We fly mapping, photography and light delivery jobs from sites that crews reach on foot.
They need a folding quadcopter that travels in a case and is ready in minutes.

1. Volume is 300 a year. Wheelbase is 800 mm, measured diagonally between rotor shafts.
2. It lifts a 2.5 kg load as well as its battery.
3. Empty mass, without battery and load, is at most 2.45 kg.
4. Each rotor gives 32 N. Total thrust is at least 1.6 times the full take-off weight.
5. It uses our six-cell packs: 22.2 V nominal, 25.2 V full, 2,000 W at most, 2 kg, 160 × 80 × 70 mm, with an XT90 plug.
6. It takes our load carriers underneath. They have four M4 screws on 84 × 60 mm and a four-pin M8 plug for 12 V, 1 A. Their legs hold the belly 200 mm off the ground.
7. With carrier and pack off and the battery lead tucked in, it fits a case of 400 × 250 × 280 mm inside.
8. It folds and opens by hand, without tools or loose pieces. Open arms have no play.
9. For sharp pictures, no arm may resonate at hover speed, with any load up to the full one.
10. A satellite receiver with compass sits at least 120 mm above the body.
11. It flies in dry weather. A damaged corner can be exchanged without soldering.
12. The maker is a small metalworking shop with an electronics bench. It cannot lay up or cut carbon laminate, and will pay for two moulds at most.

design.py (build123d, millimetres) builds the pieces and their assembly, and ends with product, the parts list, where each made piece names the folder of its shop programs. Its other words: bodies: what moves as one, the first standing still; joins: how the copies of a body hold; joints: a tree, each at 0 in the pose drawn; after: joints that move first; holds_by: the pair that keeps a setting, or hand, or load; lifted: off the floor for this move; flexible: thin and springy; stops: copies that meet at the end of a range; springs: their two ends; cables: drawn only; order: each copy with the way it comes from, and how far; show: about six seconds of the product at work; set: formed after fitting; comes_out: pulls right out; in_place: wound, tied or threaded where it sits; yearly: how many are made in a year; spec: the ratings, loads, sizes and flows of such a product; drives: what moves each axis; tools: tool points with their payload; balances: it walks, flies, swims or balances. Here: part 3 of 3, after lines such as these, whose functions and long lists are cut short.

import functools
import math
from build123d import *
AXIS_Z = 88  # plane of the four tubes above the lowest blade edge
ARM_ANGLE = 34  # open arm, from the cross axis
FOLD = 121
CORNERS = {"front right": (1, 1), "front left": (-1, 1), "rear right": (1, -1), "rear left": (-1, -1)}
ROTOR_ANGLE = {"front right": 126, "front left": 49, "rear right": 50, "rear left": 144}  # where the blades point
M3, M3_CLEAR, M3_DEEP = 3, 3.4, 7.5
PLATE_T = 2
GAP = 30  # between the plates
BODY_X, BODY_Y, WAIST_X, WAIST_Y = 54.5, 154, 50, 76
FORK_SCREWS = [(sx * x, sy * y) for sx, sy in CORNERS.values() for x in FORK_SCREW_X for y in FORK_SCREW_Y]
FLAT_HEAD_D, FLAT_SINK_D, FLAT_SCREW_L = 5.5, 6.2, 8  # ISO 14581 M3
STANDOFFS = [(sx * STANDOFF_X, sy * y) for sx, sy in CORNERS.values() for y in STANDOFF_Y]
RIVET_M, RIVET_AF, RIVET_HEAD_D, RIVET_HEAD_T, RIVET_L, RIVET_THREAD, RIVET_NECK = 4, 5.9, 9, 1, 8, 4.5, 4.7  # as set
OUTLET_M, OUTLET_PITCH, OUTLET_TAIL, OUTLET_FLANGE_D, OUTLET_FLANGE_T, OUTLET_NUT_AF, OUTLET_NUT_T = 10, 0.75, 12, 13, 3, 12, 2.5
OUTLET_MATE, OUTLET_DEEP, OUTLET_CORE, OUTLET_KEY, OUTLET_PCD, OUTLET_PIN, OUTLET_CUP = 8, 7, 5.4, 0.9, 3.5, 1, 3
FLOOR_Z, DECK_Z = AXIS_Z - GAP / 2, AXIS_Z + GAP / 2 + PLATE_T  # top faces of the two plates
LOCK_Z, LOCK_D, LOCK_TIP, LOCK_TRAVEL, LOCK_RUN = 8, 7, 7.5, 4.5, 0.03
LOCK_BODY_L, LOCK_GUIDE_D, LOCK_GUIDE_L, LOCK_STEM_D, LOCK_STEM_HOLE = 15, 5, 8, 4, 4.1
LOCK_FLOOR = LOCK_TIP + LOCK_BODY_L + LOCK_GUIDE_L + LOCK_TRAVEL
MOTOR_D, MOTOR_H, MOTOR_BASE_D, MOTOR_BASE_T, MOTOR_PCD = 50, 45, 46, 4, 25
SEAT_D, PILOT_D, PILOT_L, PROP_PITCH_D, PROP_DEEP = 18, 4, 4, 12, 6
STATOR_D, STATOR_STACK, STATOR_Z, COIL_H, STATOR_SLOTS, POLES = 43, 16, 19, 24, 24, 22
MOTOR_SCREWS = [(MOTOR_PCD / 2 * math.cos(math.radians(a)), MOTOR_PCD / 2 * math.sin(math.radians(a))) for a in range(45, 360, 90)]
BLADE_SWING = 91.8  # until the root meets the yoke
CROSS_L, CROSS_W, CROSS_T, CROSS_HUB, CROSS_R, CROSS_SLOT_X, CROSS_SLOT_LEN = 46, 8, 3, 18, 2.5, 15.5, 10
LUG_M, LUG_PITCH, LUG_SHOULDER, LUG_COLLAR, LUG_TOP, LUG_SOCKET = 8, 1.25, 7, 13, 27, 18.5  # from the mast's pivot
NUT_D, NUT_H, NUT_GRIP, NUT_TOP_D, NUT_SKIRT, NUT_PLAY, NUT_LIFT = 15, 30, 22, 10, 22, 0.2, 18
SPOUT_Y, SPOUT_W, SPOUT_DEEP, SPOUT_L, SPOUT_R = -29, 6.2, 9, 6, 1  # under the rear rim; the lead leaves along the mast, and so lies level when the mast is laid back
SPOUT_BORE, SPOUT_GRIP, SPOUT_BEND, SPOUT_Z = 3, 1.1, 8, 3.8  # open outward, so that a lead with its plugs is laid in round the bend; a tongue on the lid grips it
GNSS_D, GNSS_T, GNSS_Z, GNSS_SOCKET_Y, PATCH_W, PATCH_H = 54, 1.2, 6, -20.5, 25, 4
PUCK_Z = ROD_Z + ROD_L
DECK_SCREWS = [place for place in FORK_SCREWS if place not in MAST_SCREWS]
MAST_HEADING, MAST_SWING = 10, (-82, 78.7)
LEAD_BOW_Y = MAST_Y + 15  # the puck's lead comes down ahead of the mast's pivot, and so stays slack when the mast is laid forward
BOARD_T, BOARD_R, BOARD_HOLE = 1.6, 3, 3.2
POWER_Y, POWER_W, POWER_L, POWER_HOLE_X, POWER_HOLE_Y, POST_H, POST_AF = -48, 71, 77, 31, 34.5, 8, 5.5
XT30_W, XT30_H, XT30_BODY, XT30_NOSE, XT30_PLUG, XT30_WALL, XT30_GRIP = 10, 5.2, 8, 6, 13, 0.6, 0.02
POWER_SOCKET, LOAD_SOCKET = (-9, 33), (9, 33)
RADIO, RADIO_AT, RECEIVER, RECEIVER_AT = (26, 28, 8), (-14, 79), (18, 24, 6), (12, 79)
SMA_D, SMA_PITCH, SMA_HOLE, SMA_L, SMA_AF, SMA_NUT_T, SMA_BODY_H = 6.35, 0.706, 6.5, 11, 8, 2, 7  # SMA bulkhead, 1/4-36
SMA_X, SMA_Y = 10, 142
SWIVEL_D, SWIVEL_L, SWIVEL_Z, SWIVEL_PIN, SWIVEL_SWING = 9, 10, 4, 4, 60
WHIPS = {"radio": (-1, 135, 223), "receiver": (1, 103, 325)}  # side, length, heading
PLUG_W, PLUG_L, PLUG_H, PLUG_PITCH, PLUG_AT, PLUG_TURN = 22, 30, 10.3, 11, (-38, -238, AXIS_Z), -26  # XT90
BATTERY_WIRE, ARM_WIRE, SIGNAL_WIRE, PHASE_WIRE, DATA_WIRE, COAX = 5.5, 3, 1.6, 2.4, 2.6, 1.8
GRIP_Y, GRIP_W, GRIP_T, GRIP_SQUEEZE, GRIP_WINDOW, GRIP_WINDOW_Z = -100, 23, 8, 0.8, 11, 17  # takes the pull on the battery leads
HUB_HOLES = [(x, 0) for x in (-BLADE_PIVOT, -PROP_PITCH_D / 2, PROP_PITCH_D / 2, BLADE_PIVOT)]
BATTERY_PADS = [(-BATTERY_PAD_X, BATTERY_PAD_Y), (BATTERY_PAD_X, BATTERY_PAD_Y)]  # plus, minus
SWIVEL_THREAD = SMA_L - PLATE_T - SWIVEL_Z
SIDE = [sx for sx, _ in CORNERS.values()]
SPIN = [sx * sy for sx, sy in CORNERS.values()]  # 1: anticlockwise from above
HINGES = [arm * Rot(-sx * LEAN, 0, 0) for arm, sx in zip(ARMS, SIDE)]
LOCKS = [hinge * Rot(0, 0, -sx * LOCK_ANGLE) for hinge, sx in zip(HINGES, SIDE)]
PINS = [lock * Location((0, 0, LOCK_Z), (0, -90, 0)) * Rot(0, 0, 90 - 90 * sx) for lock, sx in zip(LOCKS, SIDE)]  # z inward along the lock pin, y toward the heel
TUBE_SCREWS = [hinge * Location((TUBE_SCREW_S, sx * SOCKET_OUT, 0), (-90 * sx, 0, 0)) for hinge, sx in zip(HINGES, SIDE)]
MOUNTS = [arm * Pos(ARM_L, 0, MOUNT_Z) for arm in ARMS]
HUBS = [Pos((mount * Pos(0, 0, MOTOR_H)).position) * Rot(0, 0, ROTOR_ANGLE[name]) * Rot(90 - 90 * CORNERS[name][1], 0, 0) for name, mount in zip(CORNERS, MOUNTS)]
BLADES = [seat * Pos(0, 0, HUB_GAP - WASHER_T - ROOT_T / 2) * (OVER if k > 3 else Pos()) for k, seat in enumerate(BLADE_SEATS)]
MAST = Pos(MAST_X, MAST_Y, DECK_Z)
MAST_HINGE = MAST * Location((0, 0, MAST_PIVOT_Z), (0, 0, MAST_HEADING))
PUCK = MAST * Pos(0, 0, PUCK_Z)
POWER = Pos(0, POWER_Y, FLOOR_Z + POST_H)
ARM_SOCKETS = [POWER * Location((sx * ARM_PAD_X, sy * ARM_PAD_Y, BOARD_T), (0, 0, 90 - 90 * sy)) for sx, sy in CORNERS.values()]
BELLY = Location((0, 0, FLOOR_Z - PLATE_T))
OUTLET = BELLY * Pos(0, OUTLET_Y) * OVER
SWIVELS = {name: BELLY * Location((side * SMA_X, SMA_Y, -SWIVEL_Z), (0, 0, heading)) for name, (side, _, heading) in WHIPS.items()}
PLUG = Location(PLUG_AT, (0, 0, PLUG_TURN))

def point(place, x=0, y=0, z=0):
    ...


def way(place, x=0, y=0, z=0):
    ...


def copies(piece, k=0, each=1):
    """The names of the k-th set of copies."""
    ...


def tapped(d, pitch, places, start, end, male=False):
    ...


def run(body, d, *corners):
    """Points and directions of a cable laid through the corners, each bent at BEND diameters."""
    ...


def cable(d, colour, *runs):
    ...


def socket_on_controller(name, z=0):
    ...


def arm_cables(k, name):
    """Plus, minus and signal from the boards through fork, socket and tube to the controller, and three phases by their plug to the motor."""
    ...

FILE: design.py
def body_cables():
    out = []
    for (x, y), colour, side in zip(BATTERY_PADS, ("red", "black"), (-1, 1)):
        start, gripped, high = point(POWER, x, y, BOARD_T), FLOOR_Z + GAP - (BATTERY_WIRE - GRIP_SQUEEZE) / 2, AXIS_Z + 11
        out.append(cable(BATTERY_WIRE, colour, run("frame", BATTERY_WIRE, start, [*start[:2], gripped], [x, GRIP_Y - GRIP_T, gripped], [side * 5.5 - 11, -BODY_Y - 4, high], [side * 1.5 - 20, -182, high - 4 - side * 2.5],
                                                   [side * 2.5 - 26, -204, high - 8 - side * 2.5], point(PLUG, side * PLUG_PITCH / 2, 12), point(PLUG, side * PLUG_PITCH / 2))))
    start, high = point(POWER, *POWER_SOCKET, BOARD_T), AXIS_Z + 6
    out.append(cable(DATA_WIRE - 0.4, "grey", run("frame", DATA_WIRE - 0.4, start, [*start[:2], high], [*socket_on_controller("power")[:2], high], socket_on_controller("power"))))
    start, cups, high = point(POWER, *LOAD_SOCKET, BOARD_T), point(OUTLET, z=-OUTLET_TAIL - OUTLET_CUP), AXIS_Z + 11
    out.append(cable(DATA_WIRE, "black", run("frame", DATA_WIRE, start, [*start[:2], high], [*cups[:2], high], cups)))
    deck, hanging = DECK_Z + DATA_WIRE / 2 + 0.1, [point(PUCK, 0, SPOUT_Y, -SPOUT_L - 4), point(PUCK, 3, SPOUT_Y + 6, -SPOUT_L - 22)]
    out.append(cable(DATA_WIRE, "black", run("mast", DATA_WIRE, point(PUCK, 0, GNSS_SOCKET_Y, SPOUT_Z), point(PUCK, 0, SPOUT_Y, SPOUT_Z), *hanging),
                     run("frame", DATA_WIRE, [-3, LEAD_BOW_Y - 3, DECK_Z + 30], [0, LEAD_BOW_Y, deck], [7, 50, deck], [8, -70, deck], [4, -125, deck], [0, -BODY_Y - 4, deck], [0, -BODY_Y - 4, AXIS_Z + 2],
                         [0, -50, AXIS_Z + 2], [0, -35, AXIS_Z + 8], [*socket_on_controller("gnss")[:2], AXIS_Z + 8], socket_on_controller("gnss"))))
    for name, (x, y), (_, length, tall) in (("radio", RADIO_AT, RADIO), ("receiver", RECEIVER_AT, RECEIVER)):
        start, side, low = socket_on_controller(name), WHIPS[name][0], FLOOR_Z + SMA_BODY_H / 2
        out.append(cable(SIGNAL_WIRE, "grey", run("frame", SIGNAL_WIRE, start, [*start[:2], AXIS_Z + 5], [start[0], 55, AXIS_Z + 5], [start[0], 57, low], [start[0], y - length / 2, low])))
        out.append(cable(COAX, "black", run("frame", COAX, [side * SMA_X, y + length / 2, low], [side * SMA_X, SMA_Y - SMA_AF / 2, low])))
    return out


def put(names, place=Pos(), direction=(0, 0, 1), travel=15):
    return {"put": names, "from": way(place, *direction), "travel": travel}


UP, DOWN, OUTWARD, INWARD = (0, 0, 1), (0, 0, -1), (1, 0, 0), (-1, 0, 0)
FORKS = ["Right fork-1", "Left fork-1", "Right fork-2", "Left fork-2"]
BLADE_NAMES = ["CCW blade-1", "CCW blade-2", "CW blade-1", "CW blade-2", "CW blade-3", "CW blade-4", "CCW blade-3", "CCW blade-4"]
ARM_PIECES = {"Socket": 1, "Pivot shim": 2, "Pivot sleeve": 2, "Pivot screw": 2, "Arm tube": 1, "Mouth bush": 1, "Tube screw": 1, "Grommet": 1, "Clamp half": 4, "Mount dowel": 1, "Motor plate": 1, "Tail pad": 1,
              "Clamp bolt": 4, "Clamp nut": 4, "Motor base": 1, "Motor stator": 1, "Motor bearing": 2, "Motor screw": 4, "Speed controller": 1, "Phase plug": 1, "Cable tie": 1}
ROTOR_PIECES = {"Motor bell": 1, "Hub yoke": 1, "Hub strap": 1, "Hub screw": 2, "Blade sleeve": 2, "Blade washer": 4, "Friction ring": 2, "Blade bolt": 2, "Blade nut": 2}
DOWELLED_CLAMPS = [copies("Clamp half", k, 4)[1 - sx] for k, sx in enumerate(SIDE)]


def corner_steps(k, name):
    """A corner is built, wired and run on the bench; its supply wires are drawn through before their plug is soldered on."""
    hinge, lock, mount, of = HINGES[k], LOCKS[k], MOUNTS[k], lambda piece, each=1: copies(piece, k, each)
    both_cheeks = lambda piece: [put([of(piece, 2)[n]], hinge, side) for n, side in enumerate((UP, DOWN))]
    drive = [{"put": of("Motor plate")}, put(of("Motor base") + of("Motor stator") + of("Motor bearing", 2) + of("Motor bell"), mount), put(of("Motor screw", 4) + of("Tail pad"), mount, DOWN),
             put(of("Speed controller"), mount), put(of("Phase plug"), mount)]
    arm = [{"put": of("Arm tube")}, put(of("Mouth bush"), hinge, INWARD), put(of("Socket"), hinge, INWARD, 35), put(of("Tube screw"), TUBE_SCREWS[k]), put(of("Grommet"), hinge),
           put(of("Clamp half", 4)[1::2], mount, DOWN, 25), put(of("Clamp half", 4)[0::2], mount, UP, 25), put(of("Mount dowel"), mount),
           {"group": f"{name} drive", "steps": drive}, put([f"@{name} drive"], mount), put(of("Clamp bolt", 4), mount, UP, 40), put(of("Clamp nut", 4), mount, DOWN), {"put": of("Cable tie"), "in_place": "tied"}]
    steps = [{"put": [FORKS[k]]}, *both_cheeks("Pivot bush"), put(of("Fork dowel", 2), direction=DOWN), put(of("Knob guide"), lock, INWARD, 25),
             put(of("Wire bush"), lock, OUTWARD, 90), put(of("Lock spring"), lock, OUTWARD, 80), put(of("Lock pin"), lock, OUTWARD, 90), put(of("Lock knob"), lock, INWARD, 25), put(of("Knob pin"), lock, UP, 20),
             {"group": f"{name} boom", "steps": arm}, put([f"@{name} boom"], lock, OUTWARD, 60), *both_cheeks("Pivot shim"), *both_cheeks("Pivot sleeve"), *both_cheeks("Pivot screw")]
    return [{"group": f"{name} corner", "steps": steps}, put([f"@{name} corner"], travel=40), put(copies("Belly screw", k, 4), direction=DOWN), put(of("Arm plug"), ARM_SOCKETS[k], (0, 1, 0), XT30_NOSE + 1)]


def propeller_steps(k, name):
    hub, pair, shims = HUBS[k], lambda piece: copies(piece, k, 2), copies("Blade washer", k, 4)
    stack = (pair("Blade sleeve"), pair("Friction ring"), shims[0::2], BLADE_NAMES[2 * k:2 * k + 2], shims[1::2], copies("Hub strap", k))
    steps = [{"put": copies("Hub yoke", k)}, *[put(names, hub) for names in stack], put(pair("Blade bolt"), hub, UP, 20), put(pair("Blade nut"), hub, DOWN)]
    return [{"group": f"{name} propeller", "steps": steps}, put([f"@{name} propeller"], hub), put(pair("Hub screw"), hub, UP, 30)]


def stowed(name):
    """Hub across the arm, both blades laid along it."""
    sx, sy = CORNERS[name]
    off = (ROTOR_ANGLE[name] - sy * (90 - sx * (90 - ARM_ANGLE))) % 360
    side = 1 if off < 180 else -1
    return {f"{name} rotor": sx * sy * (180 - side * 90 - off), f"{name} blade 1": side * 90, f"{name} blade 2": -side * 90}


WHIPS_BACK = {"radio antenna": 44, "receiver antenna": -53}
MAST_FREED, MAST_LAID = {"mast nut": 360 * NUT_LIFT / LUG_PITCH}, {"mast fold": MAST_SWING[1]}
ALL_STOWED = {joint: value for name in CORNERS for joint, value in stowed(name).items()}
MOTOR = "brushless outrunner motor 4316, 250 KV, 25.2 V, 22 A peak"
CONNECTOR = "circular connector M8 A, 4 pins, panel, front mount, 30 V, 3 A"
BLACK, STEEL = "black anodised", "stainless steel"
SMALL_PIN = {"bought": "slotted spring pin ISO 8752 1.5 x 8, heavy duty, 1.58 kN", "material": "spring steel", "finish": "oiled spring steel", "grams": 0.07, "flexible": True}


def made(piece, material, finish, **more):
    return {piece: {"folder": piece.lower().replace(" ", "_"), "material": material, "finish": finish, **more}}


def each_corner(joint, value):
    return {f"{name} {joint}": value for name in CORNERS}


product = {
    "name": "Folding quadcopter, 800 mm wheelbase",
    "yearly": 300,
    "pieces": {
        **made("Deck", "aluminium 7075-T6", "#a4a7a2 anodised"),
        **made("Bottom plate", "aluminium 7075-T6", BLACK),
        **made("Standoff", "aluminium 6061-T6", BLACK),
        **made("Right fork", "aluminium 7075-T6", "dark grey anodised"),
        **made("Left fork", "aluminium 7075-T6", "dark grey anodised"),
        **made("Battery pad", "foam", "#5c605e rubber"),
        **made("Pivot bush", "phosphor bronze", "bronze"),

        **made("Tail pad", "rubber EPDM", "black rubber"),
        **made("Wire bush", "acetal (POM)", "white plastic"),
        **made("Mouth bush", "acetal (POM)", "white plastic"),
        **made("Lock pin", "stainless steel 420", STEEL),
        **made("Lock spring", "stainless steel 304", STEEL),
        **made("Lock knob", "aluminium 6061-T6", BLACK),
        **made("Socket", "aluminium 7075-T6", BLACK),
        **made("Pivot sleeve", "stainless steel 303", STEEL),
        **made("Arm tube", "aluminium 7075-T6", BLACK),
        **made("Clamp half", "aluminium 6061-T6", BLACK),
        **made("Motor plate", "aluminium 7075-T6", BLACK),
        **made("Hub yoke", "aluminium 7075-T6", "aluminium"),
        **made("Hub strap", "aluminium 7075-T6", "aluminium"),
        **made("Blade sleeve", "stainless steel 303", STEEL),
        **made("CCW blade", "PA6-GF30", "#555754 plastic"),
        **made("CW blade", "PA6-GF30", "#555754 plastic"),
        **made("Mast foot", "aluminium 6061-T6", BLACK),
        **made("Mast lug", "aluminium 6061-T6", BLACK, threads=tapped(LUG_M, LUG_PITCH, [(0, 0)], LUG_COLLAR, LUG_TOP, True)),
        **made("Mast nut", "aluminium 6061-T6", BLACK, threads=tapped(LUG_M, LUG_PITCH, [(0, 0)], NUT_SKIRT, NUT_H)),
        **made("Mast rod", "aluminium 7075-T6", "dark grey anodised"),
        **made("Puck base", "PA12", "white plastic"),
        **made("Puck lid", "PA12", "white plastic"),
        **made("Cord grip", "PA12", "black plastic"),
        **made("Controller tray", "stainless steel 304", STEEL),
        **made("Power board", "FR4", "black plastic"),
        **made("Flight controller", "FR4", "black plastic"),
        "Motor base": {"bought": MOTOR, "material": "aluminium 7075", "finish": BLACK, "grams": 22, "threads": tapped(M3, 0.5, MOTOR_SCREWS, 0, MOTOR_BASE_T)},
        "Motor stator": {"bought": MOTOR, "material": "copper on silicon steel", "finish": "copper", "grams": 90},
        "Motor bearing": {"bought": MOTOR, "material": "bearing steel", "finish": "steel", "grams": 2.3},
        "Motor bell": {"bought": MOTOR, "material": "aluminium, steel and neodymium", "finish": BLACK, "grams": 58, "threads": tapped(M3, 0.5, HUB_HOLES[1:3], MOTOR_H, MOTOR_H - PROP_DEEP)},
        "Speed controller": {"bought": "brushless speed controller 40 A, 25.2 V, sleeved, current limit set to 22 A", "material": "circuit board", "finish": "#f2dc1e plastic", "grams": 30},
        "Phase plug": {"bought": "MR30 three-pole connector pair, 30 A", "material": "nylon and brass", "finish": "black plastic", "grams": 3},
        "Arm socket": {"bought": "XT30PW-F board connector, 30 A", "material": "nylon and brass", "finish": "#e8c81e plastic", "grams": 1.3},
        "Arm plug": {"bought": "XT30U-M cable connector, 30 A", "material": "nylon and brass", "finish": "#e8c81e plastic", "grams": 0.9},
        "Arm fuse": {"bought": "mini blade fuse 30 A, 32 V, in a board holder", "material": "nylon and brass", "finish": "green plastic", "grams": 2.5},
        "Cable tie": {"bought": "cable tie 2.5 x 160, nylon, 80 N", "material": "pa66", "finish": "black plastic", "grams": 0.4, "flexible": True},
        "Grommet": {"bought": "rubber grommet for a 10 mm hole, 2.5 mm panel", "material": "rubber", "finish": "black rubber", "grams": 0.3},
        "Battery strap": {"bought": "hook-and-loop battery strap 30 x 450", "material": "fabric", "finish": "#2c3032 fabric", "grams": 10},
        "GNSS module": {"bought": "GNSS receiver module with patch antenna and compass, 5 V 0.3 W", "material": "circuit board", "finish": "green plastic", "grams": 18},
        "Telemetry radio": {"bought": "telemetry radio 915 MHz, 5 V 1 W", "material": "circuit board", "finish": "black plastic", "grams": 12},
        "Control receiver": {"bought": "control receiver 2.4 GHz, 5 V 0.5 W", "material": "circuit board", "finish": "black plastic", "grams": 4},
        "Antenna jack": {"bought": "SMA right-angle bulkhead jack", "material": "brass", "finish": "gold", "grams": 3, "threads": tapped(SMA_D, SMA_PITCH, [(0, 0)], 0, -SMA_L, True)},
        "Jack nut": {"bought": "SMA panel nut 1/4-36", "material": "brass", "finish": "gold", "grams": 0.4, "threads": tapped(SMA_D, SMA_PITCH, [(0, 0)], 0, SMA_NUT_T)},
        "Radio antenna base": {"bought": "swivel whip antenna 915 MHz, SMA, friction joint", "material": "brass", "finish": "black plastic", "grams": 3, "threads": tapped(SMA_D, SMA_PITCH, [(0, 0)], 0, -SWIVEL_THREAD)},
        "Radio whip": {"bought": "swivel whip antenna 915 MHz, SMA, friction joint", "material": "ABS", "finish": "black plastic", "grams": 5},
        "Receiver antenna base": {"bought": "swivel whip antenna 2.4 GHz, SMA, friction joint", "material": "brass", "finish": "black plastic", "grams": 3, "threads": tapped(SMA_D, SMA_PITCH, [(0, 0)], 0, -SWIVEL_THREAD)},
        "Receiver whip": {"bought": "swivel whip antenna 2.4 GHz, SMA, friction joint", "material": "ABS", "finish": "black plastic", "grams": 4},
        "Battery plug": {"bought": "XT90 battery plug, 90 A", "material": "nylon and brass", "finish": "#e8c81e plastic", "grams": 8},
        "Board post": {"bought": "hexagon standoff M3 x 8, female-female, 5.5 across flats, brass", "material": "brass", "finish": "brass", "grams": 1.41,
                       "threads": tapped(M3, 0.5, [(0, 0)], 0, POST_H / 2) + tapped(M3, 0.5, [(0, 0)], POST_H, POST_H / 2)},
        "Damper": {"bought": "silicone damping ball 10 x 7 for 5 mm holes in plates of 1.5 to 2 mm, 0.3 N/mm", "material": "silicone", "finish": "blue rubber", "grams": 0.3},
        "Tray spacer": {"bought": "nylon spacer sleeve 3.2 x 6 x 2", "material": "pa66", "finish": "white plastic", "grams": 0.05},
        **{piece: {"bought": name, "finish": STEEL} for piece, name in {
            "Deck screw": "ISO7380 M3x8", "Belly screw": "ISO7380 M3x8", "Pivot screw": "ISO7380 M5x10", "Clamp bolt": "ISO7380 M3x35", "Clamp nut": "ISO10511 M3", "Motor screw": "ISO7380 M3x6",
            "Hub screw": "ISO7380 M3x25", "Blade bolt": "ISO7380 M3x16", "Blade nut": "ISO10511 M3", "Mast screw": "ISO7380 M3x10", "Post screw": "ISO7380 M3x5", "Board screw": "ISO7380 M3x5",
            "Tray screw": "ISO7380 M3x6", "Tube screw": "ISO4762 M3x6", "Puck screw": "TAPPING 2.2x13", "Grip screw": "TAPPING 2.9x9.5",
            "Fork dowel": "ISO2338 3x6", "Mount dowel": "ISO2338 3x8", "Knob guide": "ISO2338 3x20"}.items()},
        "Standoff screw": {"bought": "countersunk Torx screw ISO 14581 M3 x 8", "material": STEEL, "finish": STEEL, "grams": 0.5,
                           "threads": tapped(M3, 0.5, [(0, 0)], (M3 - FLAT_SINK_D) / 2, -FLAT_SCREW_L, True)},
        "Payload nut": {"bought": "hexagonal blind rivet nut M4, flat head, sheet 0.5-3, steel", "material": "zinc steel", "finish": "zinc steel", "grams": 1.6, "set": True,
                        "threads": tapped(RIVET_M, 0.7, [(0, 0)], RIVET_L - RIVET_THREAD, RIVET_L)},
        "Load socket": {"bought": CONNECTOR, "material": "brass, nickel plated", "finish": "nickel", "grams": 5,
                        "threads": tapped(OUTLET_M, OUTLET_PITCH, [(0, 0)], -OUTLET_TAIL, 0, True) + tapped(OUTLET_MATE, 1, [(0, 0)], OUTLET_FLANGE_T - OUTLET_DEEP, OUTLET_FLANGE_T)},
        "Load socket insert": {"bought": CONNECTOR, "material": "pa66", "finish": "black plastic", "grams": 0.7},
        "Load socket contacts": {"bought": CONNECTOR, "material": "brass, gold plated", "finish": "gold", "grams": 0.6},
        "Load socket nut": {"bought": CONNECTOR, "material": "brass, nickel plated", "finish": "nickel", "grams": 1, "threads": tapped(OUTLET_M, OUTLET_PITCH, [(0, 0)], -PLATE_T - OUTLET_NUT_T, -PLATE_T)},
        "Knob pin": SMALL_PIN,
        "Rod pin": SMALL_PIN,
        "Mast pin": {"bought": "slotted spring pin ISO 8752 2 x 10, heavy duty, 2.82 kN", "material": "spring steel", "finish": "oiled spring steel", "grams": 0.146, "flexible": True},
        "Blade washer": {"bought": "nylon shim washer 5.3 x 15 x 0.5", "material": "pa66", "finish": "white plastic", "grams": 0.09},
        "Pivot shim": {"bought": "shim ring 5 x 7 x 0.2, from a set in steps of 0.05", "material": STEEL, "finish": STEEL, "grams": 0.03},
        "Payload washer": {"bought": "large washer M4, 4.3 x 12 x 1", "material": STEEL, "finish": STEEL, "grams": 0.78},
        "Friction ring": {"bought": "ORING 5x1.5"},
        "Nut ring": {"bought": "ORING 11.5x1"},
    },
    "bodies": {
        "frame": ["Bottom plate-1"],
        **{f"{name} arm": [c for piece, each in ARM_PIECES.items() for c in copies(piece, k, each)] for k, name in enumerate(CORNERS)},
        **{f"{name} rotor": [c for piece, each in ROTOR_PIECES.items() for c in copies(piece, k, each)] for k, name in enumerate(CORNERS)},
        **{f"{name} blade {n + 1}": [BLADE_NAMES[2 * k + n]] for k, name in enumerate(CORNERS) for n in (0, 1)},
        **{f"{name} lock": copies("Lock pin", k) + copies("Lock knob", k) + copies("Knob pin", k) for k, name in enumerate(CORNERS)},
        "mast": ["Mast lug-1", "Mast rod-1", "Puck base-1", "Puck lid-1", "GNSS module-1", *copies("Puck screw", 0, 3), *copies("Rod pin", 0, 2)],
        "mast nut": ["Mast nut-1", "Nut ring-1"],
        "radio antenna": ["Radio whip-1"],
        "receiver antenna": ["Receiver whip-1"],
    },
    # Screws in metal without a lock nut take medium threadlocker.
    "joins": [
        *[[c, fork, "press"] for k, fork in enumerate(FORKS) for c in copies("Pivot bush", k, 2) + copies("Wire bush", k) + copies("Fork dowel", k, 2) + copies("Knob guide", k)],
        *[[f"{a}-{k}", f"{b}-{k}", how] for k in range(1, 5) for a, b, how in (
            ("Arm tube", "Socket", "glue"), ("Mouth bush", "Arm tube", "press"), ("Grommet", "Arm tube", "snap"), ("Knob pin", "Lock knob", "press"), ("Knob pin", "Lock pin", "press"), ("Tail pad", "Motor plate", "glue"),
            ("Cable tie", "Speed controller", "tie"), ("Cable tie", "Phase plug", "tie"), ("Cable tie", "Motor plate", "tie"), ("Cable tie", "Arm tube", "tie"), ("Arm plug", "Arm socket", "press"))],
        *[[f"Mount dowel-{k + 1}", clamp, "press"] for k, clamp in enumerate(DOWELLED_CLAMPS)],
        *[[c, "Bottom plate-1", "stake"] for c in copies("Payload nut", 0, 4)],
        *[[f"Payload washer-{k}", f"Payload nut-{k}", "glue"] for k in range(1, 5)],
        ["Load socket insert-1", "Load socket-1", "glue"],  # potted, as sold
        *[[c, "Power board-1", "solder"] for c in copies("Arm socket", 0, 4) + copies("Arm fuse", 0, 4)],  # SAC305 (tin, silver, copper), as is all solder on boards and plugs
        *[[c, plate, "snap"] for c in copies("Damper", 0, 4) for plate in ("Bottom plate-1", "Controller tray-1")],
        *[[c, "Deck-1", "glue"] for c in copies("Battery pad", 0, 2)],
        *[[c, "Deck-1", "tie"] for c in copies("Battery strap", 0, 2)],  # threaded through the slots and closed by hook and loop
        ["Telemetry radio-1", "Bottom plate-1", "glue"], ["Control receiver-1", "Bottom plate-1", "glue"],  # double-sided tape
        ["Mast pin-1", "Mast foot-1", "press"], ["Mast rod-1", "Mast lug-1", "glue"], ["Mast rod-1", "Puck base-1", "glue"],
        ["Rod pin-1", "Mast lug-1", "press"], *[[c, "Mast rod-1", "press"] for c in copies("Rod pin", 0, 2)],
    ],
    "joints": [
        *[{"name": f"{name} lock", "type": "slide", "on": "frame", "moves": f"{name} lock", "at": point(PINS[k], z=LOCK_TIP + LOCK_BODY_L), "axis": way(PINS[k], z=1), "range": [0, LOCK_TRAVEL]}
          for k, name in enumerate(CORNERS)],
        *[{"name": f"{name} fold", "type": "hinge", "on": "frame", "moves": f"{name} arm", "at": point(HINGES[k]), "axis": way(HINGES[k], z=-SIDE[k]), "range": [0, FOLD], "lifted": True,
           "after": {f"{name} lock": LOCK_TRAVEL, **stowed(name), **(WHIPS_BACK if k > 1 else MAST_FREED | MAST_LAID)}, "holds_by": [f"Lock pin-{k + 1}", f"Socket-{k + 1}"]} for k, name in enumerate(CORNERS)],
        *[{"name": f"{name} rotor", "type": "hinge", "on": f"{name} arm", "moves": f"{name} rotor", "at": point(MOUNTS[k], z=STATOR_Z), "axis": [0, 0, SPIN[k]]} for k, name in enumerate(CORNERS)],
        *[{"name": f"{name} blade {n + 1}", "type": "hinge", "on": f"{name} rotor", "moves": f"{name} blade {n + 1}", "at": point(BLADES[2 * k + n]), "axis": [0, 0, 1],
           "range": [-BLADE_SWING, BLADE_SWING], "holds_by": [f"Blade washer-{4 * k + 2 * n + 1}", BLADE_NAMES[2 * k + n]]} for k, name in enumerate(CORNERS) for n in (0, 1)],
        {"name": "mast fold", "type": "hinge", "on": "frame", "moves": "mast", "at": point(MAST_HINGE), "axis": way(MAST_HINGE, x=1), "range": MAST_SWING,
         "after": MAST_FREED, "holds_by": ["Mast nut-1", "Mast foot-1"]},
        {"name": "mast nut", "type": "screw", "on": "mast", "moves": "mast nut", "at": point(MAST, z=CROSS_T + NUT_H), "axis": [0, 0, 1], "pitch": LUG_PITCH, "range": [0, MAST_FREED["mast nut"]], "comes_out": True},  # off its thread, it stays on the rod
        *[{"name": f"{name} antenna", "type": "hinge", "on": "frame", "moves": f"{name} antenna", "at": point(SWIVELS[name], z=-SWIVEL_L), "axis": [0, 0, 1], "range": [-SWIVEL_SWING, SWIVEL_SWING],
           "holds_by": [f"{name.title()} antenna base-1", f"{name.title()} whip-1"]} for name in WHIPS],
    ],
    "stops": [
        *[{"joint": f"{name} fold", "at": end, "between": [f"Socket-{k + 1}", FORKS[k]]} for k, name in enumerate(CORNERS) for end in (0, FOLD)],
        *[{"joint": f"{name} lock", "at": end, "between": [f"Lock pin-{k + 1}", other]} for k, name in enumerate(CORNERS) for end, other in ((0, f"Socket-{k + 1}"), (LOCK_TRAVEL, FORKS[k]))],
        {"joint": "mast fold", "at": MAST_SWING[1], "between": ["Puck base-1", "Battery strap-2"]},
    ],
    "springs": [{"copy": f"Lock spring-{k + 1}", "from": ["frame", point(PINS[k], z=LOCK_FLOOR)], "to": [f"{name} lock", point(PINS[k], z=LOCK_TIP + LOCK_BODY_L)]} for k, name in enumerate(CORNERS)],
    "drives": [{"joint": f"{name} rotor", "by": [f"Motor stator-{k + 1}", f"Motor bell-{k + 1}"], "rated": 0.45, "peak": 0.8, "speed": 28800, "brake": False} for k, name in enumerate(CORNERS)],
    "tools": [{"on": "Bottom plate-1", "at": point(BELLY), "payload_kg": 2.5}],
    "balances": True,  # it flies; it has no legs of its own, and needs a stand or a carrier with legs to start from
    # Rails
    #   22.2 V (25.2 V full), 90 A peak: six-cell pack, XT90, two 10 AWG leads to the power board. Pulling the plug cuts all drives; the motor cut is by radio.
    #     The pack is the user's. The flight controller watches its voltage and current, holds the total at 2,000 W, and lands.
    #   22.2 V, 22 A peak to each arm, 88 A in all: a 30 A blade fuse and an XT30 on the power board, two 16 AWG wires through fork, socket and tube to the 40 A speed controller,
    #     whose current limit of 22 A holds full throttle to 0.8 N m on a fresh pack too.
    #   5 V, 2 A: step-down converter on the power board behind its own 3 A fuse and a blocking diode, seven-way lead to the flight controller, with the voltage and current signals.
    #     No other socket has seven ways, so the supply and the satellite receiver cannot be swapped.
    #   12 V, 1 A: second converter behind its own 1.5 A fuse, through a resettable 1.6 A fuse and a four-way lead to the load's M8 socket in the belly; a fault there leaves the 5 V on.
    #   3.3 V, 0.3 A: regulator on the flight controller, for processor, gyroscope, accelerometer and barometer.
    # Loads; each lead of several cores, with its latched plug, is drawn as one cable
    #   Each motor: three phase leads from its speed controller through an MR30, sensorless, no brake; throttle by a signal pair from the flight controller's socket at that corner.
    #   GNSS and compass: ready-made six-way lead (5 V, serial, I2C), laid into the puck's open spout, along the deck to the flight controller.
    #   Telemetry radio and control receiver: four-way leads (5 V, serial) from the flight controller, a coaxial lead each to its antenna jack.
    #   USB, for setting up: a socket at the flight controller's right edge, with a TVS array on its data pair and supply.
    "cables": [*body_cables(), *[c for k, name in enumerate(CORNERS) for c in arm_cables(k, name)]],
    "order": [
        {"put": ["Bottom plate-1"]},
        put(copies("Payload nut", 0, 4), direction=DOWN),
        put(copies("Payload washer", 0, 4), direction=DOWN),
        put(["Load socket-1", "Load socket insert-1", "Load socket contacts-1"], direction=DOWN, travel=20),  # with its lead soldered on
        put(["Load socket nut-1"], travel=20),
        put(copies("Board post", 0, 4) + copies("Damper", 0, 4) + copies("Antenna jack", 0, 2) + ["Telemetry radio-1", "Control receiver-1", "Cord grip-1"]),
        put(copies("Post screw", 0, 4) + copies("Grip screw", 0, 2) + copies("Jack nut", 0, 2), direction=DOWN),
        # The battery lead, with its plug, is soldered to the power board on the bench; nothing is soldered in the frame.
        {"group": "power", "steps": [{"put": ["Power board-1"]}, put(copies("Arm socket", 0, 4) + copies("Arm fuse", 0, 4))]},
        put(["@power", "Controller tray-1"]),
        put(["Battery plug-1"], PLUG, (0, -1, 0)),
        put(copies("Board screw", 0, 4) + copies("Tray spacer", 0, 4)),
        put(["Flight controller-1"]),
        put(copies("Tray screw", 0, 4)),
        *[step for k, name in enumerate(CORNERS) for step in corner_steps(k, name)],
        # All leads are plugged into the flight controller while the body is open; the satellite lead's free end hangs out at the tail until the puck is closed on it.
        {"group": "deck", "steps": [{"put": ["Deck-1"]}, put(copies("Standoff screw", 0, len(STANDOFFS))), put(copies("Standoff", 0, len(STANDOFFS)), direction=DOWN), put(copies("Battery pad", 0, 2))]},
        put(["@deck"], travel=GAP + 5),
        put(copies("Deck screw", 0, len(DECK_SCREWS))),
        put(copies("Belly screw", 0, len(FORK_SCREWS + STANDOFFS))[len(FORK_SCREWS):], direction=DOWN),
        {"put": copies("Battery strap", 0, 2), "in_place": "threaded"},
        {"group": "mast", "steps": [{"put": ["Mast foot-1"]}, put(["Mast lug-1"]), put(["Mast pin-1"], MAST_HINGE, OUTWARD), put(["Mast rod-1"], travel=25), put(["Rod pin-1"], direction=OUTWARD),
                                    {"group": "sleeve nut", "steps": [{"put": ["Mast nut-1"]}, put(["Nut ring-1"], direction=DOWN)]}, put(["@sleeve nut"], travel=PUCK_Z)]},
        put(["@mast"]),
        put(copies("Mast screw", 0, 2)),
        {"group": "puck", "steps": [{"put": ["Puck base-1"]}, put(["GNSS module-1"]), put(["Puck lid-1"]), put(copies("Puck screw", 0, 3), direction=DOWN)]},
        put(["@puck"]),
        put(["Rod pin-2"], direction=OUTWARD),
        *[put([f"{name.title()} antenna base-1", f"{name.title()} whip-1"], direction=DOWN) for name in WHIPS],
        *[step for k, name in enumerate(CORNERS) for step in propeller_steps(k, name)],
    ],
    "show": [
        {"move": each_corner("rotor", 1440), "seconds": 2, "steady": True},
        {"move": {**{joint: value + 1440 * joint.endswith("rotor") for joint, value in ALL_STOWED.items()}, **WHIPS_BACK, **MAST_FREED}, "seconds": 0.5},
        {"move": {**MAST_LAID, **each_corner("lock", LOCK_TRAVEL)}, "seconds": 0.4},
        {"move": each_corner("fold", FOLD), "seconds": 1.1},
        {"move": each_corner("fold", 0), "seconds": 1},
        {"move": {"mast fold": 0, **each_corner("lock", 0)}, "seconds": 0.4},
        {"move": {**{joint: 0 for joint in (*ALL_STOWED, *WHIPS_BACK, *MAST_FREED)}, **each_corner("rotor", 1440)}, "seconds": 0.5},
        {"move": each_corner("rotor", 2160), "seconds": 1, "steady": True},
    ],
    "spec": {"grams": 2450, "volts": 22.2, "watts": 2000, "loads": [{"on": f"Motor base-{k + 1}", "newtons": 32, "way": [0, 0, 1]} for k in range(4)]},
}
